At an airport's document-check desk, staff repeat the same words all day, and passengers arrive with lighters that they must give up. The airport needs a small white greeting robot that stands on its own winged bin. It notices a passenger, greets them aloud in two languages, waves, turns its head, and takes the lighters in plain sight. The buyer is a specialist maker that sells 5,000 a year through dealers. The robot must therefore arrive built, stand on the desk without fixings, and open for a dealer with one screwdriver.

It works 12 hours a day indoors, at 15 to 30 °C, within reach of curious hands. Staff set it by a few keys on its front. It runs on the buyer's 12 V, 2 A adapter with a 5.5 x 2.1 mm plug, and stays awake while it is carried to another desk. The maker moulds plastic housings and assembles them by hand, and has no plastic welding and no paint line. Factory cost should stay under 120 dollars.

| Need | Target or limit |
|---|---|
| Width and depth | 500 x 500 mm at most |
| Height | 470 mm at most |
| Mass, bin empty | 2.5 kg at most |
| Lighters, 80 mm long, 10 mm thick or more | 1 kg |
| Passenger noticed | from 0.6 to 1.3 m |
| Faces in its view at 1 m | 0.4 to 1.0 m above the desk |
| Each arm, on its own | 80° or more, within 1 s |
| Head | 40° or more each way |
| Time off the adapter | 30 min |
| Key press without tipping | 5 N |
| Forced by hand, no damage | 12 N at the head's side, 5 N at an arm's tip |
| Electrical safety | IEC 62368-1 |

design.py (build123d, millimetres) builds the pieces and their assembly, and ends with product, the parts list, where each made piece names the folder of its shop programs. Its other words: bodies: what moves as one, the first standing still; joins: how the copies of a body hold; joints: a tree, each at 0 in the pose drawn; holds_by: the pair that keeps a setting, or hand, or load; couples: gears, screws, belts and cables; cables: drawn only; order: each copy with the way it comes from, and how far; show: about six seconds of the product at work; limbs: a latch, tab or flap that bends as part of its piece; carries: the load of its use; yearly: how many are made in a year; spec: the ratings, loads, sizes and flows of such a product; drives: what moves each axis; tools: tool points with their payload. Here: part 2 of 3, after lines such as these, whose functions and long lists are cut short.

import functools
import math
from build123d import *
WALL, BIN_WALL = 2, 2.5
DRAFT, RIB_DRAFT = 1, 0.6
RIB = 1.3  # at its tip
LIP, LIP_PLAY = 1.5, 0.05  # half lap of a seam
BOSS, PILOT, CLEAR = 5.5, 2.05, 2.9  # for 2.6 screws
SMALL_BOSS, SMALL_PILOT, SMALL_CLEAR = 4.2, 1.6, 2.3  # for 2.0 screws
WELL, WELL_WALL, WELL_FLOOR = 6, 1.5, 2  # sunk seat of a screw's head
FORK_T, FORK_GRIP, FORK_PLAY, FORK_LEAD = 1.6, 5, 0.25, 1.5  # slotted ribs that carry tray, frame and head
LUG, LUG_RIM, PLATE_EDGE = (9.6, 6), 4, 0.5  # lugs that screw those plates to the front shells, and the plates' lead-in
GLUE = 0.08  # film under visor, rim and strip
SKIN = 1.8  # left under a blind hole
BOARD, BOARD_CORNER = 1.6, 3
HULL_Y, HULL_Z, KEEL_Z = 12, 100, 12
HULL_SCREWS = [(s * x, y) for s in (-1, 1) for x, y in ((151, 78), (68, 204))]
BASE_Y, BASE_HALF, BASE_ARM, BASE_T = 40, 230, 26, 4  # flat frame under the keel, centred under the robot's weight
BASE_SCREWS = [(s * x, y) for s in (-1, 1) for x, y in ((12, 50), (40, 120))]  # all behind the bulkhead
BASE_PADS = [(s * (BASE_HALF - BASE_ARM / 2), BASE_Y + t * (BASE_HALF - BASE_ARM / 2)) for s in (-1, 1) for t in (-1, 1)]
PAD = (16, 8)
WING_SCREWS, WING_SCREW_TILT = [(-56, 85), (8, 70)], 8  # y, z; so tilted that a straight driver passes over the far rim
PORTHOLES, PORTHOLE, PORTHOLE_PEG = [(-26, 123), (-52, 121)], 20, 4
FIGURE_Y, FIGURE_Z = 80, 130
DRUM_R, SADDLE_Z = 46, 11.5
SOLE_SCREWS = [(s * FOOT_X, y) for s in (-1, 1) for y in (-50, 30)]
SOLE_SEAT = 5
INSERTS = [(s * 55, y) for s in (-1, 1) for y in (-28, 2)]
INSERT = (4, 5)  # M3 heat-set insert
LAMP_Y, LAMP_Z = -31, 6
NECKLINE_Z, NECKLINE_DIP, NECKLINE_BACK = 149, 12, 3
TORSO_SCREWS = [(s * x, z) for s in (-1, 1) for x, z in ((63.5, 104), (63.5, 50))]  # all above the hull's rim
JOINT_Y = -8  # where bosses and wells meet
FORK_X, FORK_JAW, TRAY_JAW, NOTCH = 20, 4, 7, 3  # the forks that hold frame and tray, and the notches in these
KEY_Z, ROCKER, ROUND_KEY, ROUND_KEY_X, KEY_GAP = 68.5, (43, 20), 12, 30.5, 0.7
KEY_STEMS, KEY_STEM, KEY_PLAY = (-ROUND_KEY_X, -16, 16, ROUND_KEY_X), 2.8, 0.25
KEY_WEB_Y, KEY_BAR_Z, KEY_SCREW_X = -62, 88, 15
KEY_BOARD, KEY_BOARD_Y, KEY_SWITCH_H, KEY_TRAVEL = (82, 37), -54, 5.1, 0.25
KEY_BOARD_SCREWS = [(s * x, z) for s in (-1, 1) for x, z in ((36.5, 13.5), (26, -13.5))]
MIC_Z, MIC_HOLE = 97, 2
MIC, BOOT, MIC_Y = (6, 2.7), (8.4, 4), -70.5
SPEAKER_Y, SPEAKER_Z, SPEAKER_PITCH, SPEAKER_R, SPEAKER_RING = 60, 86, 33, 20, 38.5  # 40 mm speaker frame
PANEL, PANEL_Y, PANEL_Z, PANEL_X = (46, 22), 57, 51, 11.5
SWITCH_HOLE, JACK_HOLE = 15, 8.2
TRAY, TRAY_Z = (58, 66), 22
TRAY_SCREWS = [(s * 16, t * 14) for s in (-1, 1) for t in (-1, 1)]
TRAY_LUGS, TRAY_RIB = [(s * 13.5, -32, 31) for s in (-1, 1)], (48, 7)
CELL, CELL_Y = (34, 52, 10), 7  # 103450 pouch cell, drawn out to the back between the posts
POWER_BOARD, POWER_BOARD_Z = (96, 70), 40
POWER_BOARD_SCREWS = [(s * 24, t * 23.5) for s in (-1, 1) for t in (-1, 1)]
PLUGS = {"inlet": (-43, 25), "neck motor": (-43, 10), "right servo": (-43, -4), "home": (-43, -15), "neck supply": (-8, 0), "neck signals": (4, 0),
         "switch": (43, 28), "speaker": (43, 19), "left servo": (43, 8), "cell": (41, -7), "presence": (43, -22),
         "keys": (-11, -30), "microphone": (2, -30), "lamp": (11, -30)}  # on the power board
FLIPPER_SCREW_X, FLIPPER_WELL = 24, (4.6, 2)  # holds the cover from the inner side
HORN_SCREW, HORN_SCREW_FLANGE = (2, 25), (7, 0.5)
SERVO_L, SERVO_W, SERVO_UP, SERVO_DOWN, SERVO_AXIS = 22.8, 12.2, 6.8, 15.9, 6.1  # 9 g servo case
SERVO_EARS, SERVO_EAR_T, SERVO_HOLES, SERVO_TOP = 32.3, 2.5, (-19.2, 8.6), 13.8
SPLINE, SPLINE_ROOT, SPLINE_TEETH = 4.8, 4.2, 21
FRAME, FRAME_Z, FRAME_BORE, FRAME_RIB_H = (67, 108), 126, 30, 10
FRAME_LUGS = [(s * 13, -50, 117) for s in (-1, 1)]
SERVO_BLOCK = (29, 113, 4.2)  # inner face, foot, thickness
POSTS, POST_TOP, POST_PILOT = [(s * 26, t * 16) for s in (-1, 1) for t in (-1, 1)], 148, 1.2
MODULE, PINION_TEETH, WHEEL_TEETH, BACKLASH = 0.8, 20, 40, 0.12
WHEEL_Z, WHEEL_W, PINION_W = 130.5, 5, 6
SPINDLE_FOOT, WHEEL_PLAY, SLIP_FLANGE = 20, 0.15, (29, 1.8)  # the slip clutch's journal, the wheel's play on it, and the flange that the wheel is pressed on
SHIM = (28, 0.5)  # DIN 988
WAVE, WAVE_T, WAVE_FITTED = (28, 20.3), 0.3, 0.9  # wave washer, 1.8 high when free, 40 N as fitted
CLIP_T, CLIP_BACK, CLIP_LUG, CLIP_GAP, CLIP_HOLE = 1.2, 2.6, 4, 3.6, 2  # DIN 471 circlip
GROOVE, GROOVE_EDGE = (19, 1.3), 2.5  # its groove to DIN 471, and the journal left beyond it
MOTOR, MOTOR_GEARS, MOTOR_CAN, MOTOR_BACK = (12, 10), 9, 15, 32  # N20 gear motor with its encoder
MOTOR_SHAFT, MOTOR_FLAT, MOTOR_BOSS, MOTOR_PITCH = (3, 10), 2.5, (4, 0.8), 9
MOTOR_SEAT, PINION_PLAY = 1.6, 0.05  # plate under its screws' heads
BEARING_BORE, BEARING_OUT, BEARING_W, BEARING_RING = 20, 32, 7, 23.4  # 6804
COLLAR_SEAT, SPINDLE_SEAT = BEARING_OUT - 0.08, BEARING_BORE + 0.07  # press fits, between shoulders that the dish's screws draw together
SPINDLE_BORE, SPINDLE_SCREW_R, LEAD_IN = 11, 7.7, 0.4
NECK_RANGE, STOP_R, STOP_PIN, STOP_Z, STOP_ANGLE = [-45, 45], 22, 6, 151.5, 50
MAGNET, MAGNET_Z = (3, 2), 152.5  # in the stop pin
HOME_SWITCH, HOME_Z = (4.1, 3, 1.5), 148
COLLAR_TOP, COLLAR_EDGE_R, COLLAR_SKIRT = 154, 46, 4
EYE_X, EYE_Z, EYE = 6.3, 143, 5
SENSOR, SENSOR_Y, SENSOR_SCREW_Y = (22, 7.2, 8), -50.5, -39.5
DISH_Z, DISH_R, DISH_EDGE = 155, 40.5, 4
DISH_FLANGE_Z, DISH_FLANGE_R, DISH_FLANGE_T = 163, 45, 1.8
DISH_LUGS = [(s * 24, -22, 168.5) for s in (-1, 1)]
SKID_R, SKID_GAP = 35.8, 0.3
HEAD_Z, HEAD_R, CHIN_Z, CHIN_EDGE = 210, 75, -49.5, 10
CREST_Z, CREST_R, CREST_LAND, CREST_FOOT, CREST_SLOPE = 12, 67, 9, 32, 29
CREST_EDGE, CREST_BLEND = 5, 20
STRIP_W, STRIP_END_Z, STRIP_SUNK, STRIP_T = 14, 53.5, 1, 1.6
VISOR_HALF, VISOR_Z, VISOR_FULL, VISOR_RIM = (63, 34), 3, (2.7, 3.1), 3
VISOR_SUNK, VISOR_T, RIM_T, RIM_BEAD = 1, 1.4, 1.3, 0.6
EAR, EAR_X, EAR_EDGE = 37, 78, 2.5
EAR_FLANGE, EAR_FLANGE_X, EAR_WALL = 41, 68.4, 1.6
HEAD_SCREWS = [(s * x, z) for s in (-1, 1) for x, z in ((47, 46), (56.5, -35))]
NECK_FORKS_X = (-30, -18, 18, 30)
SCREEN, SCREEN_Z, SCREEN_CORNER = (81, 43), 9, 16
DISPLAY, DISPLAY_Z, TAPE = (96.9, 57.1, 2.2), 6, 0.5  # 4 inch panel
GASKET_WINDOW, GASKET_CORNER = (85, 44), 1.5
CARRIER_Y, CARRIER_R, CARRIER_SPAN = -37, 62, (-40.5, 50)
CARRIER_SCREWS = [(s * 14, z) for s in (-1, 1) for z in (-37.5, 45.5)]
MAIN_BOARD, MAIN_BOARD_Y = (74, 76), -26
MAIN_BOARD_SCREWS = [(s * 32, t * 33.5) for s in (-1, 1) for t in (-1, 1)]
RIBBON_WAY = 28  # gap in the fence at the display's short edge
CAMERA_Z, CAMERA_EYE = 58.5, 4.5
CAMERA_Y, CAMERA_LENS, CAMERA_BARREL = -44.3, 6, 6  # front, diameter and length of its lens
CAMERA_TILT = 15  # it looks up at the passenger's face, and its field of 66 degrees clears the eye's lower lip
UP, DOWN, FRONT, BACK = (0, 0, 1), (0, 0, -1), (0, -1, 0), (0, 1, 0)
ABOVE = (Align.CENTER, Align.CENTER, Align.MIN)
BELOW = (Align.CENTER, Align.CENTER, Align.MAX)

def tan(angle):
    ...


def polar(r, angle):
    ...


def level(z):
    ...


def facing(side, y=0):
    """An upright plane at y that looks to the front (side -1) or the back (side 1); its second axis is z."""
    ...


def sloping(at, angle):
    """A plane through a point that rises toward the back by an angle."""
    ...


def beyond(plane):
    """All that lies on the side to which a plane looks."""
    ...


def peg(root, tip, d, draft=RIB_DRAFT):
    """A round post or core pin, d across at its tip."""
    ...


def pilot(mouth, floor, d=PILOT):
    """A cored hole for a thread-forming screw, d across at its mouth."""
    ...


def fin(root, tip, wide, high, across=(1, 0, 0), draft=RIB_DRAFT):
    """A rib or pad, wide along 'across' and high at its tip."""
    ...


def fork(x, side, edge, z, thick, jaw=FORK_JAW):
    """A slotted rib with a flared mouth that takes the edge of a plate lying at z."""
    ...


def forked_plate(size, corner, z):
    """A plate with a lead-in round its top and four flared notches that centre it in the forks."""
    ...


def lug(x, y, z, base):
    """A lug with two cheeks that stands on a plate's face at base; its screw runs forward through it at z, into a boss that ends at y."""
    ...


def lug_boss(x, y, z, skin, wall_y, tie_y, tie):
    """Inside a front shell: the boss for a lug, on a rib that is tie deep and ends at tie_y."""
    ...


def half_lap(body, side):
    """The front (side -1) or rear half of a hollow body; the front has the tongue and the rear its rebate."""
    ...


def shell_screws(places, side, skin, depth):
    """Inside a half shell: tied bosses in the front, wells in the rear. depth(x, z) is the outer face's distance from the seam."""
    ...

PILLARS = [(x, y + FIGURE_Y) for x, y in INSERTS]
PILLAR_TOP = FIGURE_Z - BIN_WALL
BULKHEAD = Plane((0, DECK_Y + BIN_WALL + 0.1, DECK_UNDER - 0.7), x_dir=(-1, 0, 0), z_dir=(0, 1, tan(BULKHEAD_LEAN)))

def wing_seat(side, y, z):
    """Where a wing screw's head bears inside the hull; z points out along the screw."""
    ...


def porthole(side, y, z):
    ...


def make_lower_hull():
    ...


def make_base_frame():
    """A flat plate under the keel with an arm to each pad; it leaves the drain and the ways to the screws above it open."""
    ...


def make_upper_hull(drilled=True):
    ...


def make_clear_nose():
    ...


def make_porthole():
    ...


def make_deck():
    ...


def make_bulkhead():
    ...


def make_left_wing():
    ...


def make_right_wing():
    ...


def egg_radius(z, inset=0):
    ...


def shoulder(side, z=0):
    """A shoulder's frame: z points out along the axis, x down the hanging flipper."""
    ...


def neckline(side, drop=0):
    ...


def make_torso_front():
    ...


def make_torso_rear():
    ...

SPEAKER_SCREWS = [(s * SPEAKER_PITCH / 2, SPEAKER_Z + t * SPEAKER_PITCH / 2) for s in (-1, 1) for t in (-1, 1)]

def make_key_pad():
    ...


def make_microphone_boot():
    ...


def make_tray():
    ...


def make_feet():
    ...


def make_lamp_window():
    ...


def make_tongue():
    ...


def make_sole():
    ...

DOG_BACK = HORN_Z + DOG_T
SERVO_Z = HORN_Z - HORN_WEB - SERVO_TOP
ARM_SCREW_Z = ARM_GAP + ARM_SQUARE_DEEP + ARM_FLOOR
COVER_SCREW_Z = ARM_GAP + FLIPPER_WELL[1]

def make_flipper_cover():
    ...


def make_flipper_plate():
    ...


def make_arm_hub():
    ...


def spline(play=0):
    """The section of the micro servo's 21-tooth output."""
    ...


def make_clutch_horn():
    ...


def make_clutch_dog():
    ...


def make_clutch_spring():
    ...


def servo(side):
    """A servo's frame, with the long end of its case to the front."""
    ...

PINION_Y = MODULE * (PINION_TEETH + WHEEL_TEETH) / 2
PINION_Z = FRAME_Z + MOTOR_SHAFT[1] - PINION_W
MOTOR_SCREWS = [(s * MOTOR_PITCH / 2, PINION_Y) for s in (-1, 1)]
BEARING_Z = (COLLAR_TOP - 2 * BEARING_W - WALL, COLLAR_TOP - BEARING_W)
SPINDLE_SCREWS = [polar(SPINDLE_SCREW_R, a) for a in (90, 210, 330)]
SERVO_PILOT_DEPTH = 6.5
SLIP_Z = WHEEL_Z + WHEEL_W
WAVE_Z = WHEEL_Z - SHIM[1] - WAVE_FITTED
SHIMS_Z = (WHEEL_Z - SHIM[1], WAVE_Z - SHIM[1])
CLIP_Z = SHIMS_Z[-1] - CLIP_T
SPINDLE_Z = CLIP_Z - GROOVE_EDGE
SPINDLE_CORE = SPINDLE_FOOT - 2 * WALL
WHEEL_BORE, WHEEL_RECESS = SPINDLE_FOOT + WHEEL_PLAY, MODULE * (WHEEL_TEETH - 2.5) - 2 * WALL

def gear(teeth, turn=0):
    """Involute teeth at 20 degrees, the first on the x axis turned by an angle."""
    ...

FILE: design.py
def make_drive_frame(drilled=True):
    top = FRAME_Z + WALL
    inner, foot, thick = SERVO_BLOCK
    with BuildPart() as part:
        add(forked_plate(FRAME, 9, FRAME_Z))
        with BuildSketch(level(FRAME_Z)):
            Circle(FRAME_BORE / 2)
            with Locations((0, PINION_Y)):
                Circle(MOTOR_BOSS[0] / 2 + 0.1)
            with Locations(*MOTOR_SCREWS):
                Circle(0.9)
            with Locations((0, -FRAME[1] / 2 + 20)):  # way for the sensors' leads
                SlotOverall(16, 8)
        extrude(amount=WALL, mode=Mode.SUBTRACT)
        with BuildSketch(level(top)), Locations((0, PINION_Y)):
            SlotCenterToCenter(MOTOR_PITCH, 6)
        extrude(amount=MOTOR_SEAT - WALL, mode=Mode.SUBTRACT)
        add([lug(*place, FRAME_Z) for place in FRAME_LUGS])
        for side in (-1, 1):
            for y in SERVO_HOLES:
                add(fin((side * (inner + 6), y, FRAME_Z), (side * (inner + 6), y, foot), 12, thick) - beyond(servo(side)))
                if drilled:
                    with Locations(servo(side)), Locations((y, 0)):
                        Cylinder(SMALL_PILOT / 2, SERVO_PILOT_DEPTH, align=BELOW, mode=Mode.SUBTRACT)
            y = PINION_Y + side * (MOTOR[1] / 2 + 0.15 + RIB / 2)  # cheeks that take the motor's torque
            add(fin((0, y, FRAME_Z), (0, y, FRAME_Z - 4), MOTOR[0], RIB))
            add(fin((side * POSTS[-1][0], 0, top), (side * POSTS[-1][0], 0, top + FRAME_RIB_H), RIB, FRAME[1] - 24))
        for x, y in POSTS:
            add(peg((x, y, top), (x, y, POST_TOP), BOSS))
            add(pilot((x, y, POST_TOP), (x, y, top + 1)), mode=Mode.SUBTRACT)
        cheek = HOME_SWITCH[0] / 2 + 0.1 + RIB / 2  # the home switch lies on a post, between two cheeks
        add(fin((0, -STOP_R, top), (0, -STOP_R, HOME_Z), 2 * cheek, WALL))
        for x in (-cheek, cheek):
            add(fin((x, -STOP_R, top), (x, -STOP_R, HOME_Z + HOME_SWITCH[2]), RIB, 4))
    return part.part


def collar_body(inset=0):
    tuck, low = WALL + 0.2 + inset, NECKLINE_Z - 21
    with BuildPart() as body:
        with BuildSketch(Plane.YZ):
            with BuildLine():
                flank = ThreePointArc(*[(egg_radius(z, tuck), z) for z in (low, (low + NECKLINE_Z) / 2, NECKLINE_Z - inset / 2)])
                edge = TangentArc(flank @ 1, (COLLAR_EDGE_R, COLLAR_TOP - inset), tangent=flank % 1)
                Polyline(edge @ 1, (0, COLLAR_TOP - inset), (0, low), flank @ 0)
            make_face()
        revolve(axis=Axis.Z)
    return body.part


def collar_hem(drop=COLLAR_SKIRT):
    """All that lies under the collar's hem, which follows the neckline."""
    return beyond(neckline(-1, drop).reverse()) & beyond(neckline(1, drop).reverse())


def make_collar(stock=0):  # its bearing seats are bored after moulding
    ceiling = COLLAR_TOP - WALL
    with BuildPart() as part:
        add(collar_body())
        add([collar_body(WALL), collar_hem()], mode=Mode.SUBTRACT)
        add(peg((0, 0, ceiling), (0, 0, BEARING_Z[0]), BEARING_OUT + 2 * WALL))  # hub with two bearing seats
        for mouth, floor in ((BEARING_Z[0], BEARING_Z[0] + BEARING_W), (COLLAR_TOP, BEARING_Z[1])):
            add(peg((0, 0, mouth), (0, 0, floor), COLLAR_SEAT - 2 * stock, RIB_DRAFT if stock else 0), mode=Mode.SUBTRACT)
        if not stock:
            rims = part.edges().filter_by(GeomType.CIRCLE).filter_by(lambda e: abs(e.radius - COLLAR_SEAT / 2) < 0.01).sort_by(Axis.Z)
            chamfer([rims[0], rims[-1]], LEAD_IN)
        add(peg((0, 0, BEARING_Z[0]), (0, 0, COLLAR_TOP), BEARING_OUT - 2.5, 0), mode=Mode.SUBTRACT)
        for x, y in POSTS:  # wells, with sockets that centre the frame's posts and so set the gears' distance
            add(peg((x, y, ceiling), (x, y, POST_TOP - POST_PILOT), WELL + 2 * WELL_WALL))
            add(peg((x, y, POST_TOP - POST_PILOT), (x, y, POST_TOP), BOSS + 0.1, 3), mode=Mode.SUBTRACT)
            add([peg((x, y, COLLAR_TOP), (x, y, POST_TOP + WELL_FLOOR), WELL), peg((x, y, POST_TOP), (x, y, COLLAR_TOP), CLEAR, 0)], mode=Mode.SUBTRACT)
        with BuildSketch(level(ceiling)):  # its ends are the neck's hard stops
            SlotArc(Edge.make_circle(STOP_R, start_angle=270 - STOP_ANGLE, end_angle=270 + STOP_ANGLE), STOP_PIN + 0.6)
        extrude(amount=WALL, mode=Mode.SUBTRACT)
        seat = EYE_Z + SENSOR[2] / 2
        add(peg((0, SENSOR_SCREW_Y, ceiling), (0, SENSOR_SCREW_Y, seat), SMALL_BOSS))
        add(pilot((0, SENSOR_SCREW_Y, seat), (0, SENSOR_SCREW_Y, ceiling + 0.7), SMALL_PILOT), mode=Mode.SUBTRACT)
        for x in (-EYE_X, EYE_X):
            add(peg((x, -65, EYE_Z), (x, SENSOR_Y, EYE_Z), EYE - 0.1), mode=Mode.SUBTRACT)
    return part.part


def make_neck_spindle(stock=0):  # its bearing seat, end face, journal, clutch face and groove are turned after moulding
    face, end, draft = SLIP_Z - stock, DISH_Z + stock, RIB_DRAFT if stock else 0
    with BuildPart() as part:
        add(peg((0, 0, face), (0, 0, SLIP_Z + SLIP_FLANGE[1]), SLIP_FLANGE[0], 0))
        add([peg((0, 0, face), (0, 0, BEARING_Z[0]), BEARING_RING), peg((0, 0, face), (0, 0, end), SPINDLE_SEAT + 2 * stock, draft)])
        add(peg((0, 0, face), (0, 0, SPINDLE_Z), SPINDLE_FOOT + 2 * stock, draft))
        if not stock:
            chamfer(part.edges().group_by(Axis.Z)[0] + part.edges().group_by(Axis.Z)[-1], LEAD_IN)
            with BuildSketch(level(CLIP_Z)):
                Circle(SPINDLE_FOOT / 2 + 1)
                Circle(GROOVE[0] / 2, mode=Mode.SUBTRACT)
            extrude(amount=GROOVE[1], mode=Mode.SUBTRACT)
        add([pilot((0, 0, SPINDLE_Z), (0, 0, DISH_Z - WALL), SPINDLE_CORE), peg((0, 0, SPINDLE_Z), (0, 0, end), SPINDLE_BORE, 0)], mode=Mode.SUBTRACT)
        chamfer(part.edges().group_by(Axis.Z)[0].sort_by(SortBy.RADIUS)[0], LEAD_IN)  # where the harness enters
        for x, y in SPINDLE_SCREWS:
            add(peg((x, y, DISH_Z - WALL), (x, y, DISH_Z - 8), SMALL_BOSS - 0.2))
            add(pilot((x, y, end), (x, y, DISH_Z - 8), SMALL_PILOT), mode=Mode.SUBTRACT)
    return part.part


def make_neck_wheel(bored=True):  # its bore is cut after moulding
    web = WHEEL_Z + WALL
    with BuildPart() as part:
        extrude(level(WHEEL_Z) * gear(WHEEL_TEETH, 90 + 180 / WHEEL_TEETH), WHEEL_W)
        add(peg((0, 0, SLIP_Z), (0, 0, web), WHEEL_RECESS), mode=Mode.SUBTRACT)
        if bored:
            add(peg((0, 0, WHEEL_Z), (0, 0, web), WHEEL_BORE, 0), mode=Mode.SUBTRACT)
            chamfer(part.edges().filter_by(GeomType.CIRCLE).filter_by_position(Axis.Z, web, web).sort_by(SortBy.RADIUS)[0], LEAD_IN)
    return part.part


def d_section(play=0):
    """The N20 motor's 3 mm shaft with its flat."""
    with BuildSketch() as section:
        Circle((MOTOR_SHAFT[0] + play) / 2)
        with Locations((0, MOTOR_FLAT - MOTOR_SHAFT[0] / 2 + play / 2)):
            Rectangle(2 * MOTOR_SHAFT[0], MOTOR_SHAFT[0], align=(Align.CENTER, Align.MIN), mode=Mode.SUBTRACT)
    return section.sketch


def make_neck_pinion():
    with BuildPart() as part:
        extrude(gear(PINION_TEETH), PINION_W)
        extrude(d_section(PINION_PLAY), PINION_W, mode=Mode.SUBTRACT)
    return part.part


def make_neck_dish():
    top, floor = DISH_FLANGE_Z + DISH_FLANGE_T, DISH_Z + WALL
    with BuildPart() as part:
        with BuildSketch(Plane.YZ):
            with BuildLine():
                FilletPolyline((SPINDLE_BORE / 2, DISH_Z), (DISH_R - 0.3, DISH_Z), (DISH_R, DISH_FLANGE_Z), radius=DISH_EDGE)
                Polyline((DISH_R, DISH_FLANGE_Z), (DISH_FLANGE_R, DISH_FLANGE_Z), (DISH_FLANGE_R, top - PLATE_EDGE), (DISH_FLANGE_R - PLATE_EDGE, top), (DISH_R - WALL, top))
                FilletPolyline((DISH_R - WALL, top), (DISH_R - WALL - 0.3, floor), (SPINDLE_BORE / 2, floor), radius=DISH_EDGE - WALL)
                Line((SPINDLE_BORE / 2, floor), (SPINDLE_BORE / 2, DISH_Z))
            make_face()
        revolve(axis=Axis.Z)
        with BuildSketch(level(COLLAR_TOP)):  # bears on the upper bearing's inner ring
            Circle(BEARING_RING / 2)
            Circle(BEARING_BORE / 2 + 0.05, mode=Mode.SUBTRACT)
        extrude(amount=DISH_Z - COLLAR_TOP)
        with BuildSketch(level(COLLAR_TOP + SKID_GAP)):  # lands on the collar when the head is leaned on
            Circle(SKID_R)
            Circle(SKID_R - RIB, mode=Mode.SUBTRACT)
        extrude(amount=DISH_Z - COLLAR_TOP - SKID_GAP)
        add(peg((0, -STOP_R, DISH_Z), (0, -STOP_R, STOP_Z), STOP_PIN))  # stop pin with the home magnet's pocket
        add(peg((0, -STOP_R, floor), (0, -STOP_R, MAGNET_Z), MAGNET[0] + 0.1), mode=Mode.SUBTRACT)
        with BuildSketch(level(DISH_Z)):  # screw holes, and notches that key the head
            with Locations(*SPINDLE_SCREWS):
                Circle(SMALL_CLEAR / 2)
            with GridLocations(0, 2 * DISH_FLANGE_R, 1, 2):
                Rectangle(RIB + FORK_PLAY, 2 * NOTCH + FORK_PLAY)
                RegularPolygon(RIB / 2 + FORK_LEAD, 4)
        extrude(amount=top - DISH_Z, mode=Mode.SUBTRACT)
        add([lug(*place, floor) for place in DISH_LUGS])
    return part.part


# ---------------------------------------------------------------- head

NECK_FLANGE_Z = DISH_FLANGE_Z - HEAD_Z
CARRIER_BACK = CARRIER_Y + WALL
CREST_AXIS = Axis((0, 0, CREST_Z), (1, 0, 0))
CAMERA_SEAT = Plane((0, CAMERA_Y, CAMERA_Z), x_dir=(1, 0, 0), z_dir=(0, -1, tan(CAMERA_TILT))).offset(-CAMERA_BARREL)


def ball(r):
    """A ball about the head's centre, with its poles at the ears and its seam under the chin."""
    return Solid.make_sphere(r, Plane((0, 0, 0), x_dir=(0, 0, -1), z_dir=(1, 0, 0)))


def crest_ring(profile):
    """A ring about the crest's axis, from half of its section as (x, radius)."""
    with BuildPart() as ring:
        with BuildSketch(Plane.XZ):
            Polygon(*[(x, CREST_Z - r) for x, r in [(-x, r) for x, r in profile] + profile[::-1]], align=None)
        revolve(axis=CREST_AXIS)
    return ring.part


@functools.cache
def helmet(inset=0, side=-1):
    land, top = CREST_LAND - inset * tan(CREST_SLOPE / 2), CREST_R - inset
    with BuildPart() as body:
        add(crest_ring([(CREST_FOOT, 20), (CREST_FOOT, top - (CREST_FOOT - land) * tan(CREST_SLOPE)), (land, top)]))
        fillet(body.edges().filter_by(GeomType.CIRCLE).group_by(SortBy.RADIUS)[-1], CREST_EDGE - inset)
        add(ball(HEAD_R - inset))
        fillet(body.edges().filter_by(GeomType.BSPLINE), CREST_BLEND + inset)
        add(beyond(sloping((0, 0, CHIN_Z + inset), side * RIB_DRAFT).reverse()), mode=Mode.SUBTRACT)
        fillet(body.faces().sort_by(Axis.Z)[0].edges(), CHIN_EDGE - inset)
    return body.part


def crest_band(low, high, grow=0):
    """The strip over the crown between two radii, with round ends."""
    with BuildPart() as band:
        add(crest_ring([(STRIP_W / 2 + grow, low), (STRIP_W / 2 + grow + (high - low) * 0.25, high)]))
        with BuildSketch(Plane.XZ):
            with Locations((0, STRIP_END_Z + 30 - grow)):
                SlotOverall(60, STRIP_W + 4, rotation=90)
        extrude(amount=HEAD_R, both=True, mode=Mode.INTERSECT)
    return band.part


def visor_outline(grow=0):
    """The visor rim's outer edge, fuller below than above."""
    power = lambda v, n: math.copysign(abs(v) ** (2 / n), v)
    turns = [polar(1, a + q) for q in (0, 180) for a in (0, 10, 28, 48, 70, 90, 110, 132, 152, 170)]
    spots = [((VISOR_HALF[0] + grow) * power(c, VISOR_FULL[s < 0]), VISOR_Z + (VISOR_HALF[1] + grow) * power(s, VISOR_FULL[s < 0])) for c, s in turns]
    loop = Edge.make_spline([Vector(x, z) for x, z in spots], periodic=True)
    return Face(Wire([loop.trim(a, b) for a, b in ((0, 0.3), (0.3, 0.7), (0.7, 1))]))


def visor_prism(grow=0, draft=0):
    """The visor's outline drawn forward from the carrier, growing by a draft."""
    far = HEAD_R + 5 + CARRIER_Y
    if draft:
        return Solid.make_loft([(facing(-1, CARRIER_Y - d) * visor_outline(grow + d * tan(draft))).outer_wire() for d in (0, far)], ruled=True)
    return Solid.extrude(facing(-1, -20) * visor_outline(grow), (0, -HEAD_R, 0))


def head_depth(x, z, inset=0):
    return math.sqrt((HEAD_R - inset) ** 2 - x**2 - z**2)


def head_half(side):
    skin = helmet(WALL * 0.7, side)
    with BuildPart() as half:
        add(half_lap(helmet, side))
        add(crest_band(CREST_R - STRIP_SUNK, CREST_R + 2, 0.1), mode=Mode.SUBTRACT)
        add(peg((-HEAD_R - 1, 0, 0), (HEAD_R + 1, 0, 0), EAR + 0.3, 0), mode=Mode.SUBTRACT)
        add(peg((0, 0, CHIN_Z - 1), (0, 0, CHIN_Z + 4), 2 * DISH_R + 0.3, 0), mode=Mode.SUBTRACT)
        middle = NECK_FLANGE_Z + DISH_FLANGE_T / 2
        for x in NECK_FORKS_X:  # slotted ribs and a key hold the neck dish
            reach = math.sqrt(DISH_FLANGE_R**2 - (abs(x) - RIB) ** 2)
            add((fork(x, side, reach, NECK_FLANGE_Z, DISH_FLANGE_T) & skin) - peg((0, 0, CHIN_Z - 1), (0, 0, 0), 2 * DISH_R + 0.6, 0))
        add(fin((0, side * 65, middle), (0, side * (DISH_FLANGE_R - NOTCH), middle), RIB, 5) & skin)
        for hand in (-1, 1):  # ribs behind the ears' flanges
            x = hand * (EAR_FLANGE_X + 3)
            rib = fin((x, side * 35, 0), (x, side * (EAR_FLANGE / 2 - 3), 0), 11, RIB) & skin
            add(rib - fin((x + hand * 2, 0, 0), (x + hand * 2, side * (EAR_FLANGE / 2 + 0.2), 0), 10.04, 6))
        shell_screws(HEAD_SCREWS, side, skin, head_depth)
    return half.part


def camera_sleeve(across):
    """The camera's sleeve lies level, as the mould draws, and is high enough for the tilted lens."""
    rise = CAMERA_Z - CAMERA_SEAT.origin.Z
    with BuildPart() as sleeve:
        with BuildSketch(facing(-1, CARRIER_BACK)), Locations((0, CAMERA_Z - rise / 2)):
            SlotCenterToCenter(rise, across, rotation=90)
        extrude(amount=HEAD_R + CARRIER_BACK, taper=-RIB_DRAFT)
        add(beyond(CAMERA_SEAT), mode=Mode.INTERSECT)
    return sleeve.part


def make_head_front():
    skin = helmet(WALL * 0.7)
    with BuildPart() as part:
        add(head_half(-1))
        add(visor_prism(0.25) - ball(HEAD_R - VISOR_SUNK), mode=Mode.SUBTRACT)
        add(visor_prism(-VISOR_RIM), mode=Mode.SUBTRACT)
        for x, z in CARRIER_SCREWS:
            add(peg((x, -HEAD_R, z), (x, CARRIER_Y, z), BOSS) & skin)
            add(pilot((x, CARRIER_Y, z), (x, max(SKIN + 0.6 - head_depth(x, abs(z) + PILOT / 2), CARRIER_Y - 19), z)), mode=Mode.SUBTRACT)
        for x, y, z in DISH_LUGS:
            lug_boss(x, y, z - HEAD_Z, skin, -head_depth(x, z - HEAD_Z), 3 - DISH_FLANGE_R, 8)
        add(camera_sleeve(CAMERA_LENS + 2 * RIB) & skin)  # its slanted end seats the camera
        add(camera_sleeve(CAMERA_LENS + 0.04), mode=Mode.SUBTRACT)
    return part.part


def make_head_rear():
    with BuildPart() as part:
        add(head_half(1))
    return part.part


def make_visor():
    with BuildPart() as part:
        add(visor_prism() & ball(HEAD_R - VISOR_SUNK + VISOR_T))
        add(ball(HEAD_R - VISOR_SUNK + GLUE), mode=Mode.SUBTRACT)
    return part.part


def make_visor_rim():
    under = HEAD_R - VISOR_SUNK + VISOR_T + GLUE
    with BuildPart() as part:
        add(visor_prism(0.4) & ball(under + RIM_T))
        add([ball(under), visor_prism(-VISOR_RIM)], mode=Mode.SUBTRACT)
        fillet(part.faces().filter_by(GeomType.SPHERE).sort_by(Axis.Y)[0].edges(), RIM_BEAD)
    return part.part


def camera_eye():
    """The funnel through the crest strip in front of the lens."""
    r, rise = CREST_R - STRIP_SUNK, CAMERA_Z - CREST_Z
    out = Vector(0, -math.sqrt(r**2 - rise**2), rise).normalized()
    return peg(CREST_AXIS.position + out * (r + 3), CREST_AXIS.position + out * (r - 0.3), CAMERA_EYE - 0.6, 47)


def crest_strip(side):
    """Each head shell carries its own half of the strip, so that the head opens."""
    return crest_band(CREST_R - STRIP_SUNK + GLUE, CREST_R - STRIP_SUNK + STRIP_T) & beyond(facing(side, side * LIP_PLAY))


def make_front_strip():
    with BuildPart() as part:
        add(crest_strip(-1))
        add(camera_eye(), mode=Mode.SUBTRACT)
    return part.part


def make_rear_strip():
    with BuildPart() as part:
        add(crest_strip(1))
    return part.part


def make_ear():
    high, flange = EAR_X - EAR_FLANGE_X, 1.5
    with BuildPart() as part:
        with BuildSketch(Plane.XZ):
            with BuildLine():
                FilletPolyline((EAR / 2, flange), (EAR / 2 - 0.3, high), (0, high), radius=EAR_EDGE)
                FilletPolyline((EAR / 2 - EAR_WALL, 0), (EAR / 2 - 0.3 - EAR_WALL, high - EAR_WALL), (0, high - EAR_WALL), radius=EAR_EDGE - EAR_WALL)
                Polyline((EAR / 2, flange), (EAR_FLANGE / 2, flange), (EAR_FLANGE / 2, 0), (EAR / 2 - EAR_WALL, 0))
                Line((0, high), (0, high - EAR_WALL))
            make_face()
        revolve(axis=Axis.Z)
    return part.part


def make_display_carrier():
    with BuildPart() as part:
        with BuildSketch(facing(-1, CARRIER_BACK)):
            Circle(CARRIER_R)
            with Locations((0, sum(CARRIER_SPAN) / 2)):
                Rectangle(2 * HEAD_R, CARRIER_SPAN[1] - CARRIER_SPAN[0], mode=Mode.INTERSECT)
            with Locations((0, SCREEN_Z)):
                RectangleRounded(*SCREEN, SCREEN_CORNER, mode=Mode.SUBTRACT)
            with Locations(*CARRIER_SCREWS):
                Circle(CLEAR / 2, mode=Mode.SUBTRACT)
            with Locations(*[(x, z - HEAD_Z) for x, y, z in DISH_LUGS]):  # passes the neck's bosses
                Circle(BOSS / 2 + 1, mode=Mode.SUBTRACT)
        extrude(amount=WALL)
        add((visor_prism(1.7 - VISOR_RIM, -RIB_DRAFT) - visor_prism(-0.2 - VISOR_RIM, RIB_DRAFT)) & ball(HEAD_R - WALL - 0.1))  # the hood behind the visor
        for x, z in MAIN_BOARD_SCREWS:
            add(peg((x, CARRIER_BACK, DISPLAY_Z + z), (x, MAIN_BOARD_Y, DISPLAY_Z + z), BOSS))
            add(pilot((x, MAIN_BOARD_Y, DISPLAY_Z + z), (x, CARRIER_BACK + 0.5, DISPLAY_Z + z)), mode=Mode.SUBTRACT)
        for side in (-1, 1):  # fences round the display
            x, z = side * (DISPLAY[0] / 2 + 0.15 + RIB / 2), DISPLAY_Z + side * (DISPLAY[1] / 2 + 0.15 + RIB / 2)
            add(fin((0, CARRIER_BACK, z), (0, CARRIER_BACK + 3, z), 16, RIB))
            for z in (DISPLAY_Z - RIBBON_WAY / 2 - 4, DISPLAY_Z + RIBBON_WAY / 2 + 4):
                add(fin((x, CARRIER_BACK, z), (x, CARRIER_BACK + 3, z), RIB, 8))
    return part.part


def make_display_gasket():  # self-adhesive foam
    with BuildPart() as part:
        with BuildSketch():
            RectangleRounded(*DISPLAY[:2], GASKET_CORNER)
            with Locations((0, SCREEN_Z - DISPLAY_Z)):
                RectangleRounded(*GASKET_WINDOW, GASKET_CORNER, mode=Mode.SUBTRACT)
        extrude(amount=TAPE)
    return part.part


# ---------------------------------------------------------------- boards


def bare_board(size, holes):
    with BuildPart() as board:
        with BuildSketch():
            RectangleRounded(*size, BOARD_CORNER)
            with Locations(*holes):
                Circle(CLEAR / 2, mode=Mode.SUBTRACT)
        extrude(amount=BOARD)
    return board.part


def make_main_board():
    return bare_board(MAIN_BOARD, MAIN_BOARD_SCREWS)


def make_power_board():
    return bare_board(POWER_BOARD, POWER_BOARD_SCREWS)


def make_key_board():
    return bare_board(KEY_BOARD, KEY_BOARD_SCREWS)




def make_screw(d, length, head=None, high=None):
    """A pan-head screw with a cross recess; without a head's size, a pointed one for plastics."""
    point = (0.1 * d, 0.8 * d) if head is None else (0.38 * d, 0.12 * d)
    head, high = head or 1.9 * d, high or 0.83 * d
    with BuildPart() as part:
        with BuildSketch(Plane.XZ):
            with BuildLine():
                Polyline((0.33 * head, high), (0, high), (0, -length), (point[0], -length), (d / 2, point[1] - length), (d / 2, 0), (head / 2, 0), (head / 2, high / 2))
                TangentArc((head / 2, high / 2), (0.33 * head, high), tangent=(0, 1))
            make_face()
        revolve(axis=Axis.Z)
        with Locations((0, 0, high)):
            Box(0.5 * head, 0.12 * head, high, mode=Mode.SUBTRACT)
            Box(0.12 * head, 0.5 * head, high, mode=Mode.SUBTRACT)
    return part.part


def make_horn_screw():
    """A machine screw with a flange under its low pan head."""
    with BuildPart() as part:
        add(make_screw(*HORN_SCREW, 4, 1.6))
        Cylinder(HORN_SCREW_FLANGE[0] / 2, HORN_SCREW_FLANGE[1], align=ABOVE)
    return part.part


def make_ring(outside, bore, high, align=ABOVE):
    with BuildPart() as part:
        Cylinder(outside / 2, high, align=align)
        if bore:
            Cylinder(bore / 2, high, align=align, mode=Mode.SUBTRACT)
    return part.part


def make_pad():
    with BuildPart() as part:
        Cone(0.42 * PAD[0], PAD[0] / 2, PAD[1], align=BELOW)
    return part.part


def make_servo_case():
    middle = SERVO_AXIS - SERVO_L / 2
    with BuildPart() as part:
        with BuildSketch(level(-SERVO_DOWN)), Locations((middle, 0)):
            RectangleRounded(SERVO_L, SERVO_W, 0.6)
        extrude(amount=SERVO_UP + SERVO_DOWN)
        with BuildSketch():
            with Locations((middle, 0)):
                RectangleRounded(SERVO_EARS, SERVO_W, 1)
            with Locations(*[(x, 0) for x in SERVO_HOLES]):
                Circle(1.05, mode=Mode.SUBTRACT)
        extrude(amount=SERVO_EAR_T)
        with BuildSketch(level(SERVO_UP)):
            Circle(5.8)
            with Locations((-6.6, 0)):
                Circle(2.8)
        extrude(amount=SERVO_TOP - SERVO_UP - 3)
        with Locations((0, 0, SERVO_TOP - 3)):
            Hole(SPLINE / 2 + 0.05, 2)
    return part.part


def make_servo_output():
    with BuildPart() as part:
        extrude(level(SERVO_TOP) * spline(), -3)
        with Locations((0, 0, SERVO_TOP - 3)):
            Cylinder(SPLINE / 2, 2, align=BELOW)
        with Locations((0, 0, SERVO_TOP)):
            Hole(1, 4)
    return part.part


def make_neck_motor():
    end = -MOTOR_GEARS - MOTOR_CAN
    with BuildPart() as part:
        Box(*MOTOR, 1.5, align=BELOW)  # the gearbox's plates, posts and a middle gear
        with Locations((0, 0, -MOTOR_GEARS)):
            Box(*MOTOR, 1, align=ABOVE)
            with Locations(*[(s * (MOTOR[0] / 2 - 1.1), s * (1.1 - MOTOR[1] / 2)) for s in (-1, 1)]):
                Cylinder(1, MOTOR_GEARS - 0.5, align=ABOVE)
            with Locations((-1.8, -1.8)):
                Cylinder(2.9, 4, align=ABOVE)
        Cylinder(MOTOR_BOSS[0] / 2, MOTOR_BOSS[1], align=ABOVE)
        Cylinder(MOTOR_SHAFT[0] / 2 + 0.03, 4, mode=Mode.SUBTRACT)
        with GridLocations(MOTOR_PITCH, 0, 2, 1):
            Cylinder(0.8, 4, mode=Mode.SUBTRACT)
        with BuildSketch(level(-MOTOR_GEARS)):
            Circle(MOTOR[0] / 2)
            Rectangle(MOTOR[0] + 1, MOTOR[1], mode=Mode.INTERSECT)
        extrude(amount=-MOTOR_CAN)
        with Locations((0, 0, end)):  # rear bearing, shaft and terminals
            Cylinder(2.5, 1, align=BELOW)
            Cylinder(0.5, 6, align=BELOW)
            with GridLocations(8, 0, 2, 1):
                Box(0.4, 1.8, 3, align=BELOW)
        with Locations((0, 0, end - 2)):  # the encoder's board and magnet
            Box(*MOTOR, 1, align=BELOW)
        with Locations((0, 0, -MOTOR_BACK)):
            Cylinder(3.8, 3, align=ABOVE)
    return part.part


def make_neck_motor_shaft():
    with BuildPart() as part:
        with BuildSketch(level(-4.5)):  # the last gear
            Circle(3.3)
            with PolarLocations(3.5, 22):
                Rectangle(0.9, 0.5)
        extrude(amount=2.8)
        add(peg((0, 0, -4.5), (0, 0, 1), MOTOR_SHAFT[0], 0))
        extrude(d_section(), MOTOR_SHAFT[1])
    return part.part


def make_wave_washer():
    """Three waves, at the fitted height."""
    swing = (WAVE_FITTED - WAVE_T) / 2
    rims = [Edge.make_spline([(*polar(d / 2, a), swing + polar(swing, 3 * a)[0]) for a in range(0, 360, 10)], periodic=True) for d in WAVE[::-1]]
    with BuildPart() as part:
        extrude(Face.make_surface_from_curves(*rims), amount=WAVE_T, dir=UP)
    return part.part

def make_circlip():
    inner, across = GROOVE[0] / 2, (CLIP_GAP + CLIP_LUG) / 2
    with BuildPart() as part:
        with BuildSketch() as ring:
            with Locations((0, 0.2 * CLIP_BACK)):  # it thins toward its lugs
                Circle(inner + 0.8 * CLIP_BACK)
            with Locations((-across, -0.6 * inner), (across, -0.6 * inner)):
                Rectangle(CLIP_LUG, inner + CLIP_LUG, align=(Align.CENTER, Align.MAX))
            Circle(inner + CLIP_LUG, mode=Mode.INTERSECT)
            Circle(inner, mode=Mode.SUBTRACT)
            Rectangle(CLIP_GAP, inner + 2 * CLIP_LUG, align=(Align.CENTER, Align.MAX), mode=Mode.SUBTRACT)
            fillet(ring.vertices(), 0.15 * CLIP_BACK)
            with Locations((0, -math.sqrt((inner + CLIP_LUG - CLIP_HOLE) ** 2 - across**2))), GridLocations(2 * across, 0, 2, 1):
                Circle(CLIP_HOLE / 2, mode=Mode.SUBTRACT)
        extrude(amount=CLIP_T)
    return part.part


def make_speaker():
    with BuildPart() as part:
        with BuildSketch():
            RectangleRounded(2 * SPEAKER_R, 2 * SPEAKER_R, 3.5)
            with GridLocations(SPEAKER_PITCH, SPEAKER_PITCH, 2, 2):
                Circle(1.6, mode=Mode.SUBTRACT)
            Circle(17, mode=Mode.SUBTRACT)
        extrude(amount=0.8)
        with BuildSketch(Plane.XZ):  # card ring, cone, basket and magnet
            Polygon((0, -18), (14, -18), (14, -16), (15, -16), (15, -10), (14, -10), (14, -8), (16.5, -8), (17.9, 0), (17.9, 0.4), (19.5, 0.4), (19.5, 2),
                    (17.5, 2), (17.5, 1.2), (13.5, 1.2), (5.6, -4.3), (3, -2.8), (0, -2.3), align=None)
        revolve(axis=Axis.Z)
        with Locations((-16, 0, -8.5)):  # solder tags
            Box(4.5, 10, 1)
    return part.part


def make_cell():
    with BuildPart() as part:
        Box(*CELL, align=ABOVE)
        fillet(part.edges().filter_by(Axis.Y), 3)
    return part.part


def make_jack():
    with BuildPart() as part:
        Cylinder(5, 2, align=ABOVE)
        Cylinder(4, 8, align=BELOW)
        Cylinder(3.25, 13, align=BELOW)
        with Locations((0, 0, 2)):
            Hole(2.85, 10)
        with Locations((0, 0, 1)):
            Cylinder(1, 9, align=BELOW)
    return part.part


def make_jack_nut():
    with BuildPart() as part:
        with BuildSketch():
            RegularPolygon(6.5, 6, major_radius=False)
            Circle(4, mode=Mode.SUBTRACT)
        extrude(amount=4)
    return part.part


def make_power_switch():
    r = SWITCH_HOLE / 2 - 0.1
    with BuildPart() as part:
        Cylinder(9, 1.8, align=ABOVE)
        fillet(part.edges().group_by(Axis.Z)[-1], 0.9)
        Cylinder(r, 12, align=BELOW)
        with Locations(Location((0, 0, 0.8), (10, 0, 0))):
            Cylinder(6, 2.2, align=ABOVE)
        with BuildSketch(Plane.XZ):  # sprung wings
            Polygon((-r - 0.6, -WALL - 0.05), (1 - r, -10), (r - 1, -10), (r + 0.6, -WALL - 0.05), align=None)
        extrude(amount=1.5, both=True)
        with Locations((0, 0, -12)), GridLocations(0, 7, 1, 2):
            Box(4.8, 0.8, 7, align=BELOW)
    return part.part


def make_display():
    with BuildPart() as part:
        Box(*DISPLAY, align=ABOVE)
    return part.part


def make_camera():
    with BuildPart() as part:
        Box(8.5, 8.5, 3, align=BELOW)
        Cylinder(CAMERA_LENS / 2, CAMERA_BARREL, align=ABOVE)
        with Locations((0, 0, CAMERA_BARREL)):
            Hole(1.2, 0.5)
    return part.part


def make_presence_sensor():
    with BuildPart() as part:
        Box(*SENSOR, align=(Align.CENTER, Align.MIN, Align.CENTER))
        with BuildSketch(Plane.XZ), GridLocations(2 * EYE_X, 0, 2, 1):
            Circle(EYE / 2 - 0.15)
        extrude(amount=4)
        with BuildSketch(level(SENSOR[2] / 2)), Locations((0, SENSOR_SCREW_Y - SENSOR_Y)):
            RectangleRounded(6, 8, 1)
            Circle(SMALL_CLEAR / 2, mode=Mode.SUBTRACT)
        extrude(amount=-2)
    return part.part


def make_home_switch():
    with BuildPart() as part:
        Box(*HOME_SWITCH, align=ABOVE)
        chamfer(part.edges().filter_by(Axis.Y).group_by(Axis.Z)[-1], 0.6)
    return part.part


def make_lamp():
    with BuildPart() as part:
        Cylinder(2.5, 8.6, align=ABOVE)
        fillet(part.edges().group_by(Axis.Z)[-1], 2.4)
        Cylinder(2.9, 1, align=ABOVE)
        with GridLocations(2.5, 0, 2, 1):
            Box(0.5, 0.5, 4, align=BELOW)
    return part.part


# ---------------------------------------------------------------- assembly

FIGURE = Pos(0, FIGURE_Y, FIGURE_Z)
HEAD = FIGURE * Pos(0, 0, HEAD_Z)
SIDES = (1, -1)  # the robot's left, its right


def at(point, way):
    """A place whose z axis points this way."""
    return Plane(point, z_dir=way).location


if __name__ == "__main__":
    screw, small_screw, servo_screw, big_screw, base_screw = make_screw(2.6, 8), make_screw(2, 6), make_screw(2, 8), make_screw(2.9, 9.5), make_screw(2.9, 13)
    horn_screw, motor_screw, mount_screw = make_horn_screw(), make_screw(1.6, 3, 3.2, 1.3), make_screw(3, 10, 5.6, 2.4)
    porthole_cap, pad, ear, insert = make_porthole(), make_pad(), make_ear(), make_ring(INSERT[0], 3, INSERT[1], BELOW)
    plate, cover, hub, dog, horn, spring = make_flipper_plate(), make_flipper_cover(), make_arm_hub(), make_clutch_dog(), make_clutch_horn(), make_clutch_spring()
    servo_case, servo_output = make_servo_case(), make_servo_output()
    inner_ring, outer_ring = make_ring(23.8, BEARING_BORE, BEARING_W), make_ring(BEARING_OUT, 24.2, BEARING_W)
    shim = make_ring(SHIM[0], SPINDLE_FOOT + 0.06, SHIM[1])
    arms = [FIGURE * shoulder(side).location for side in SIDES]
    servos = [FIGURE * servo(side).location for side in SIDES]
    assembly = Compound(children=[
        Location() * make_lower_hull(),  # Lower hull-1
        Location() * make_upper_hull(),  # Upper hull-1
        Location() * make_clear_nose(),  # Clear nose-1
        Location() * make_deck(),  # Deck-1
        BULKHEAD.location * make_bulkhead(),  # Bulkhead-1
        Location() * make_left_wing(),  # Left wing-1
        Location() * make_right_wing(),  # Right wing-1
        *[porthole(side, y, z).location * porthole_cap for side in SIDES for y, z in PORTHOLES],  # Porthole
        Location() * make_base_frame(),  # Base frame-1
        *[at((x, y, KEEL_Z - BASE_T), DOWN) * base_screw for x, y in BASE_SCREWS],  # Base screw
        *[Pos(x, y, KEEL_Z - BASE_T) * pad for x, y in BASE_PADS],  # Pad
        *[at((x, y, HULL_Z - BIN_WALL), DOWN) * big_screw for x, y in HULL_SCREWS],  # Hull screw
        *[wing_seat(side, y, z).reverse().location * screw for side in SIDES for y, z in WING_SCREWS],  # Wing screw
        *[at((x, y, PILLAR_TOP - BIN_WALL), DOWN) * mount_screw for x, y in PILLARS],  # Mount screw
        FIGURE * make_feet(),  # Feet-1
        FIGURE * make_sole(),  # Sole-1
        FIGURE * make_lamp_window(),  # Lamp window-1
        FIGURE * make_tongue(),  # Tongue-1
        FIGURE * facing(-1, LAMP_Y).location * Pos(0, LAMP_Z) * make_lamp(),  # Lamp-1
        *[FIGURE * Pos(x, y, INSERT[1]) * insert for x, y in INSERTS],  # Insert
        *[FIGURE * at((x, y, SOLE_SEAT - WELL_FLOOR), DOWN) * screw for x, y in SOLE_SCREWS],  # Sole screw
        *[FIGURE * at((x, y, SADDLE_Z - WALL), DOWN) * screw for x, y in TRAY_SCREWS],  # Feet screw
        FIGURE * make_torso_front(),  # Torso front-1
        FIGURE * make_torso_rear(),  # Torso rear-1
        *[FIGURE * at((x, JOINT_Y + WELL_FLOOR, z), BACK) * screw for x, z in TORSO_SCREWS],  # Torso screw
        FIGURE * make_key_pad(),  # Key pad-1
        *[FIGURE * at((x, KEY_WEB_Y, KEY_BAR_Z), BACK) * screw for x in (-KEY_SCREW_X, KEY_SCREW_X)],  # Key pad screw
        FIGURE * facing(-1, KEY_BOARD_Y + BOARD).location * Pos(0, KEY_Z) * make_key_board(),  # Key board-1
        *[FIGURE * at((x, KEY_BOARD_Y + BOARD, KEY_Z + z), BACK) * screw for x, z in KEY_BOARD_SCREWS],  # Key board screw
        FIGURE * at((0, MIC_Y, MIC_Z), BACK) * make_microphone_boot(),  # Microphone boot-1
        FIGURE * at((0, MIC_Y + BOOT[1] - 0.2, MIC_Z), FRONT) * make_ring(MIC[0], 0, MIC[1]),  # Microphone-1
        FIGURE * facing(1, SPEAKER_Y).location * Pos(0, SPEAKER_Z) * make_speaker(),  # Speaker-1
        *[FIGURE * at((x, SPEAKER_Y, z), FRONT) * screw for x, z in SPEAKER_SCREWS],  # Speaker screw
        FIGURE * at((-PANEL_X, PANEL_Y, PANEL_Z), BACK) * make_jack(),  # Power socket-1
        FIGURE * at((-PANEL_X, PANEL_Y - WALL, PANEL_Z), FRONT) * make_jack_nut(),  # Socket nut-1
        FIGURE * facing(1, PANEL_Y).location * Pos(-PANEL_X, PANEL_Z) * make_power_switch(),  # Power switch-1
        FIGURE * make_tray(),  # Tray-1
        *[FIGURE * at((x, y + WALL, z), BACK) * screw for x, y, z in TRAY_LUGS],  # Tray screw
        FIGURE * Pos(0, CELL_Y, TRAY_Z + WALL) * make_cell(),  # Cell-1
        FIGURE * Pos(0, 0, POWER_BOARD_Z) * make_power_board(),  # Power board-1
        *[FIGURE * Pos(x, y, POWER_BOARD_Z + BOARD) * screw for x, y in POWER_BOARD_SCREWS],  # Power board screw
        FIGURE * make_drive_frame(),  # Drive frame-1
        *[FIGURE * at((x, y + WALL, z), BACK) * screw for x, y, z in FRAME_LUGS],  # Frame screw
        *[place * servo_case for place in servos],  # Servo case
        *[place * Pos(0, 0, SERVO_Z) * servo_output for place in arms],  # Servo output
        *[place * Pos(x, 0, SERVO_EAR_T) * servo_screw for place in servos for x in SERVO_HOLES],  # Servo screw
        *[place * horn for place in arms],  # Clutch horn
        *[place * Pos(0, 0, ARM_SCREW_Z) * horn_screw for place in arms],  # Horn screw
        *[place * dog for place in arms],  # Clutch dog
        *[place * Pos(0, 0, DOG_BACK) * spring for place in arms],  # Clutch spring
        *[place * hub for place in arms],  # Arm hub
        *[place * plate for place in arms],  # Flipper plate
        *[place * at((FLIPPER_SCREW_X, 0, COVER_SCREW_Z), DOWN) * servo_screw for place in arms],  # Flipper screw
        *[place * cover for place in arms],  # Flipper cover
        FIGURE * Pos(0, PINION_Y, FRAME_Z) * make_neck_motor(),  # Neck motor-1
        FIGURE * Pos(0, PINION_Y, FRAME_Z) * Rot(0, 0, 90) * make_neck_motor_shaft(),  # Neck motor shaft-1
        *[FIGURE * Pos(x, y, FRAME_Z + MOTOR_SEAT) * motor_screw for x, y in MOTOR_SCREWS],  # Motor screw
        FIGURE * Pos(0, PINION_Y, PINION_Z) * Rot(0, 0, 90) * make_neck_pinion(),  # Neck pinion-1
        FIGURE * Pos(0, -STOP_R, HOME_Z) * make_home_switch(),  # Home switch-1
        FIGURE * make_collar(),  # Collar-1
        *[FIGURE * Pos(x, y, POST_TOP + WELL_FLOOR) * screw for x, y in POSTS],  # Collar screw
        FIGURE * Pos(0, SENSOR_Y, EYE_Z) * make_presence_sensor(),  # Presence sensor-1
        FIGURE * at((0, SENSOR_SCREW_Y, EYE_Z + SENSOR[2] / 2 - 2), DOWN) * small_screw,  # Sensor screw-1
        *[FIGURE * Pos(0, 0, z) * outer_ring for z in BEARING_Z],  # Bearing outer ring
        *[FIGURE * Pos(0, 0, z) * inner_ring for z in BEARING_Z],  # Bearing inner ring
        FIGURE * make_neck_spindle(),  # Neck spindle-1
        FIGURE * make_neck_wheel(),  # Neck wheel-1
        *[FIGURE * Pos(0, 0, z) * shim for z in SHIMS_Z],  # Clutch shim
        FIGURE * Pos(0, 0, WAVE_Z) * make_wave_washer(),  # Clutch wave washer-1
        FIGURE * Pos(0, 0, CLIP_Z) * make_circlip(),  # Clutch circlip-1
        FIGURE * Pos(0, -STOP_R, MAGNET_Z) * make_ring(MAGNET[0], 0, MAGNET[1]),  # Home magnet-1
        FIGURE * make_neck_dish(),  # Neck dish-1
        *[FIGURE * Pos(x, y, DISH_Z + WALL) * servo_screw for x, y in SPINDLE_SCREWS],  # Dish screw
        *[FIGURE * at((x, y + WALL, z), BACK) * screw for x, y, z in DISH_LUGS],  # Neck screw
        HEAD * make_head_front(),  # Head front-1
        HEAD * make_head_rear(),  # Head rear-1
        *[HEAD * at((x, JOINT_Y + WELL_FLOOR, z), BACK) * screw for x, z in HEAD_SCREWS],  # Head screw
        *[HEAD * at((side * EAR_FLANGE_X, 0, 0), (side, 0, 0)) * ear for side in SIDES],  # Ear
        HEAD * make_front_strip(),  # Front strip-1
        HEAD * make_rear_strip(),  # Rear strip-1
        HEAD * make_visor(),  # Visor-1
        HEAD * make_visor_rim(),  # Visor rim-1
        HEAD * make_display_carrier(),  # Display carrier-1
        *[HEAD * at((x, CARRIER_BACK, z), BACK) * screw for x, z in CARRIER_SCREWS],  # Carrier screw
        HEAD * facing(1, CARRIER_BACK).location * Pos(0, DISPLAY_Z) * make_display_gasket(),  # Display gasket-1
        HEAD * facing(1, CARRIER_BACK + TAPE).location * Pos(0, DISPLAY_Z) * make_display(),  # Display-1
        HEAD * CAMERA_SEAT.location * make_camera(),  # Camera-1
        HEAD * facing(1, MAIN_BOARD_Y).location * Pos(0, DISPLAY_Z) * make_main_board(),  # Main board-1
        *[HEAD * at((x, MAIN_BOARD_Y + BOARD, DISPLAY_Z + z), BACK) * screw for x, z in MAIN_BOARD_SCREWS],  # Main board screw
    ])


def world(x, y, z):
    """A point of the figure in the product's frame."""
    return [x, y + FIGURE_Y, z + FIGURE_Z]


def copies(name, count, first=1):
    return [f"{name}-{k}" for k in range(first, first + count)]


def made(name, material="ABS", finish="#f4f4f2 plastic", **more):
    return {name: {"folder": name.lower().replace(" ", "_"), "material": material, "finish": finish, **more}}


def bought(name, what, finish, material, grams, **more):
    return {name: {"bought": what, "finish": finish, "material": material, "grams": grams, **more}}


def put(names, way=None, travel=20):
    step = {"put": [names] if isinstance(names, str) else names}
    return {**step, "from": list(way), "travel": travel} if way else step


def group(name, *steps):
    return {"group": name, "steps": list(steps)}


def lead(plug, pins, d, finish, *way, apart=(1, 0, 0), terminals=None):
    """A coloured lead and its black return, side by side along these (point, direction) pairs in the figure and down onto two pins of a plug on the power board."""
    at, row = Vector(*PLUGS[plug], POWER_BOARD_Z + BOARD), Vector(BACK if abs(PLUGS[plug][0]) > POWER_BOARD_SCREWS[-1][0] else (1, 0, 0))
    points = [(*way[0], terminals or apart), *[(p, w, apart) for p, w in way[1:]]]
    return [{"d": d, "finish": colour, "through": [*[["base", world(*(Vector(p) + Vector(step) * side)), list(w)] for p, w, step in points],
                                                   *[["base", world(*(at + row * pin + (0, 0, up))), DOWN] for up in (12, 0.5)]]}
            for side, pin, colour in zip(SIDES, pins, (finish, BLACK))]


def slack(side, x, rear, front, z):
    """A service loop that lies beside the power board's middle: forward at z from rear to front, up, and back again."""
    return [((side * x, rear, z), (0, -1, 0.3)), ((side * x, front, z + 5), (0, -1, 0.3)), ((side * (x + 3), front - 8, z + 14), UP),
            ((side * (x + 6), front, z + 22), BACK), ((side * (x + 12), rear - 8, z + 16), (0, 1, -0.6))]


def head_lead(d, finish, *way):
    return {"d": d, "finish": finish, "through": [["head", world(x, y, z + HEAD_Z), list(w)] for (x, y, z), w in way]}


def servo_lead(side, plug):
    start = servo(side).from_local_coords((SERVO_AXIS, 0, 4 - SERVO_DOWN))
    return lead(plug, (0, 2.54), 1.4, "orange plastic", (tuple(start), BACK), ((start.X, start.Y + 10, start.Z - 12), DOWN))


def wing_steps(k, side, hand):
    """A wing goes on while the lower hull is still open and empty."""
    out = wing_seat(side, *WING_SCREWS[0]).z_dir
    return [put(f"{hand.title()} wing-1", out, 40), put(copies("Wing screw", 2, 2 * k - 1), -out, 370)]


def servo_steps(k, side):
    return [put([f"Servo case-{k}", f"Servo output-{k}"], shoulder(side).z_dir, 30), put(copies("Servo screw", 2, 2 * k - 1), shoulder(side).z_dir)]


def arm_steps(k, side):
    """The hub's square stands 2.4 in the dog while the spring is still free; driving the horn screw draws the stack together."""
    out = shoulder(side).z_dir
    stack = ("Clutch horn", "Clutch dog", "Clutch spring", "Arm hub", "Flipper plate", "Horn screw", "Flipper cover")
    return [*[put(f"{name}-{k}", out, 35) for name in stack], put(f"Flipper screw-{k}", -out)]


SERVO = "hobby servo micro 9 g, plastic gears, 0.15 N m"
GEAR_MOTOR = "micro metal gear motor N20, 6 V, 60 rpm, encoder"
BLACK, SMOKED = "#101012 plastic", "#34322f plastic"
ARM_PARTS = ("Servo output", "Clutch horn", "Horn screw", "Clutch dog", "Clutch spring", "Arm hub", "Flipper plate", "Flipper screw", "Flipper cover")
SLIP_STACK = ("Clutch shim-1", "Clutch wave washer-1", "Clutch shim-2", "Clutch circlip-1")
ARMS = [(1, 1, "left"), (2, -1, "right")]
KEY_ROOT_Z = KEY_BAR_Z - 4
KEY_SWING = round(math.degrees((KEY_PLAY + KEY_TRAVEL) / (KEY_ROOT_Z - KEY_Z)), 2)
MAIN_FACE = MAIN_BOARD_Y + BOARD + 0.5

product = {
    "name": "Airport check-desk greeting robot on its lighter bin",
    "yearly": 5000,
    "pieces": {
        **made("Lower hull"), **made("Upper hull"), **made("Deck"), **made("Bulkhead"), **made("Left wing"), **made("Right wing"),
        **made("Clear nose", "PC", "clear"), **made("Porthole", finish=BLACK), **made("Base frame", "aluminium 6061", "aluminium"),
        **made("Feet"), **made("Sole"), **made("Tongue"), **made("Lamp window", "PC", "#3a1238 plastic"),
        **made("Torso front"), **made("Torso rear"), **made("Key pad"), **made("Tray", finish="grey plastic"), **made("Drive frame", finish="grey plastic"),
        **made("Microphone boot", "silicone", "black rubber"), **made("Collar", finish=BLACK),
        **made("Flipper plate"), **made("Flipper cover"), **made("Arm hub", "acetal (POM)"), **made("Clutch horn", "acetal (POM)"), **made("Clutch dog", "PA6", BLACK),
        **made("Clutch spring", "stainless steel 304", "stainless steel"),
        **made("Neck spindle", "acetal (POM)"), **made("Neck wheel", "PA6", BLACK), **made("Neck pinion", "brass C360", "brass"), **made("Neck dish"),
        **made("Head front"), **made("Head rear"), **made("Ear"), **made("Front strip", "PC", SMOKED), **made("Rear strip", "PC", SMOKED),
        **made("Visor", "PC", "clear"), **made("Visor rim", finish="chrome"), **made("Display carrier", finish=BLACK), **made("Display gasket", "foam", "black foam"),
        **made("Main board", "FR4", "green"), **made("Power board", "FR4", "green"), **made("Key board", "FR4", "green"),
        **bought("Servo case", SERVO, "blue plastic", "pa6, glass-filled", 8.3),
        **bought("Servo output", SERVO, "brass", "brass", 0.7, threads=[{"male": False, "d": 2, "pitch": 0.4, "from": [0, 0, SERVO_TOP], "to": [0, 0, SERVO_TOP - 4]}]),
        **bought("Neck motor", GEAR_MOTOR, "zinc steel", "steel", 10.5, threads=[{"male": False, "d": 1.6, "pitch": 0.35, "from": [x, 0, 0], "to": [x, 0, -1.5]} for x, y in MOTOR_SCREWS]),
        **bought("Neck motor shaft", GEAR_MOTOR, "steel", "steel", 1.5),
        **bought("Clutch wave washer", "wave spring washer 20 x 28 x 0.3, for 20 mm shaft, 40 N", "bright steel", "spring steel", 0.688, flexible=True),
        **bought("Clutch shim", "shim ring 20 x 28 x 0.5, steel, DIN 988", "steel", "steel strip, cold rolled", 1.184),
        **bought("Clutch circlip", "shaft circlip DIN 471 20 x 1.2, groove 19 x 1.3", "blackened spring steel", "spring steel", 1.308, flexible=True),
        **bought("Horn screw", "flanged pan head screw M2x25, flange 7, with locking patch", "zinc steel", "steel", 0.9,
                 threads=[{"male": True, "d": HORN_SCREW[0], "pitch": 0.4, "from": [0, 0, 0], "to": [0, 0, -HORN_SCREW[1]]}]),
        **bought("Speaker", "loudspeaker 40 mm, square frame, 4 ohm 3 W", "blackened steel", "zinc steel", 44),
        **bought("Microphone", "electret microphone 6027, 2 V 0.5 mA", "aluminium", "aluminium", 0.25),
        **bought("Cell", "lithium pouch cell 103450, 3.7 V, 2 Ah, with protection board and thermistor", "aluminium", "cell in aluminium foil", 35),
        **bought("Power switch", "round rocker switch, hole 15, on-off, 3 A 250 V", "black plastic", "pa6", 3.1),
        **bought("Display", "TFT display panel 3.97 inch, 800 x 480, 8080 bus 3.3 V, backlight 25.6 V 20 mA, 40-way 0.5 mm ribbon on a short edge", "#6fd0e0 plastic", "glass", 26),
        **bought("Camera", "camera module OV2640, 8.5 x 8.5, 2.8 V and 1.2 V, 0.14 W, 24-way 0.5 mm ribbon", "black plastic", "pc", 0.8),
        **bought("Presence sensor", "infrared range sensor 0.1 to 1.5 m, 3.3 V 0.1 W", "#2a2438 plastic", "pc", 2.5),
        **bought("Home switch", "Hall switch 3.3 V, flat TO-92, with lead", "black plastic", "epoxy", 0.1),
        "Lamp": {"bought": "LED 5", "finish": "clear"}, "Power socket": {"bought": "JACK 5.5x2.1"}, "Socket nut": {"bought": "ISO4035 M8x1"},
        "Bearing inner ring": {"bought": "BEARING 6804"}, "Bearing outer ring": {"bought": "BEARING 6804"},
        "Home magnet": {"bought": "MAGNET 3x2"}, "Pad": {"bought": "FOOT 16x8"}, "Insert": {"bought": "INSERT M3x5"},
        "Mount screw": {"bought": "ISO7045 M3x10"}, "Motor screw": {"bought": "ISO7045 M1.6x3"},
        **{f"{name} screw": {"bought": "TAPPING 2.6x8"} for name in ("Wing", "Sole", "Feet", "Torso", "Key pad", "Key board", "Speaker", "Power board", "Collar", "Head", "Carrier", "Main board", "Tray", "Frame", "Neck")},
        **{f"{name} screw": {"bought": "TAPPING 2x8"} for name in ("Servo", "Dish", "Flipper")},
        "Sensor screw": {"bought": "TAPPING 2x6"}, "Hull screw": {"bought": "TAPPING 2.9x9.5"}, "Base screw": {"bought": "TAPPING 2.9x13"},
    },
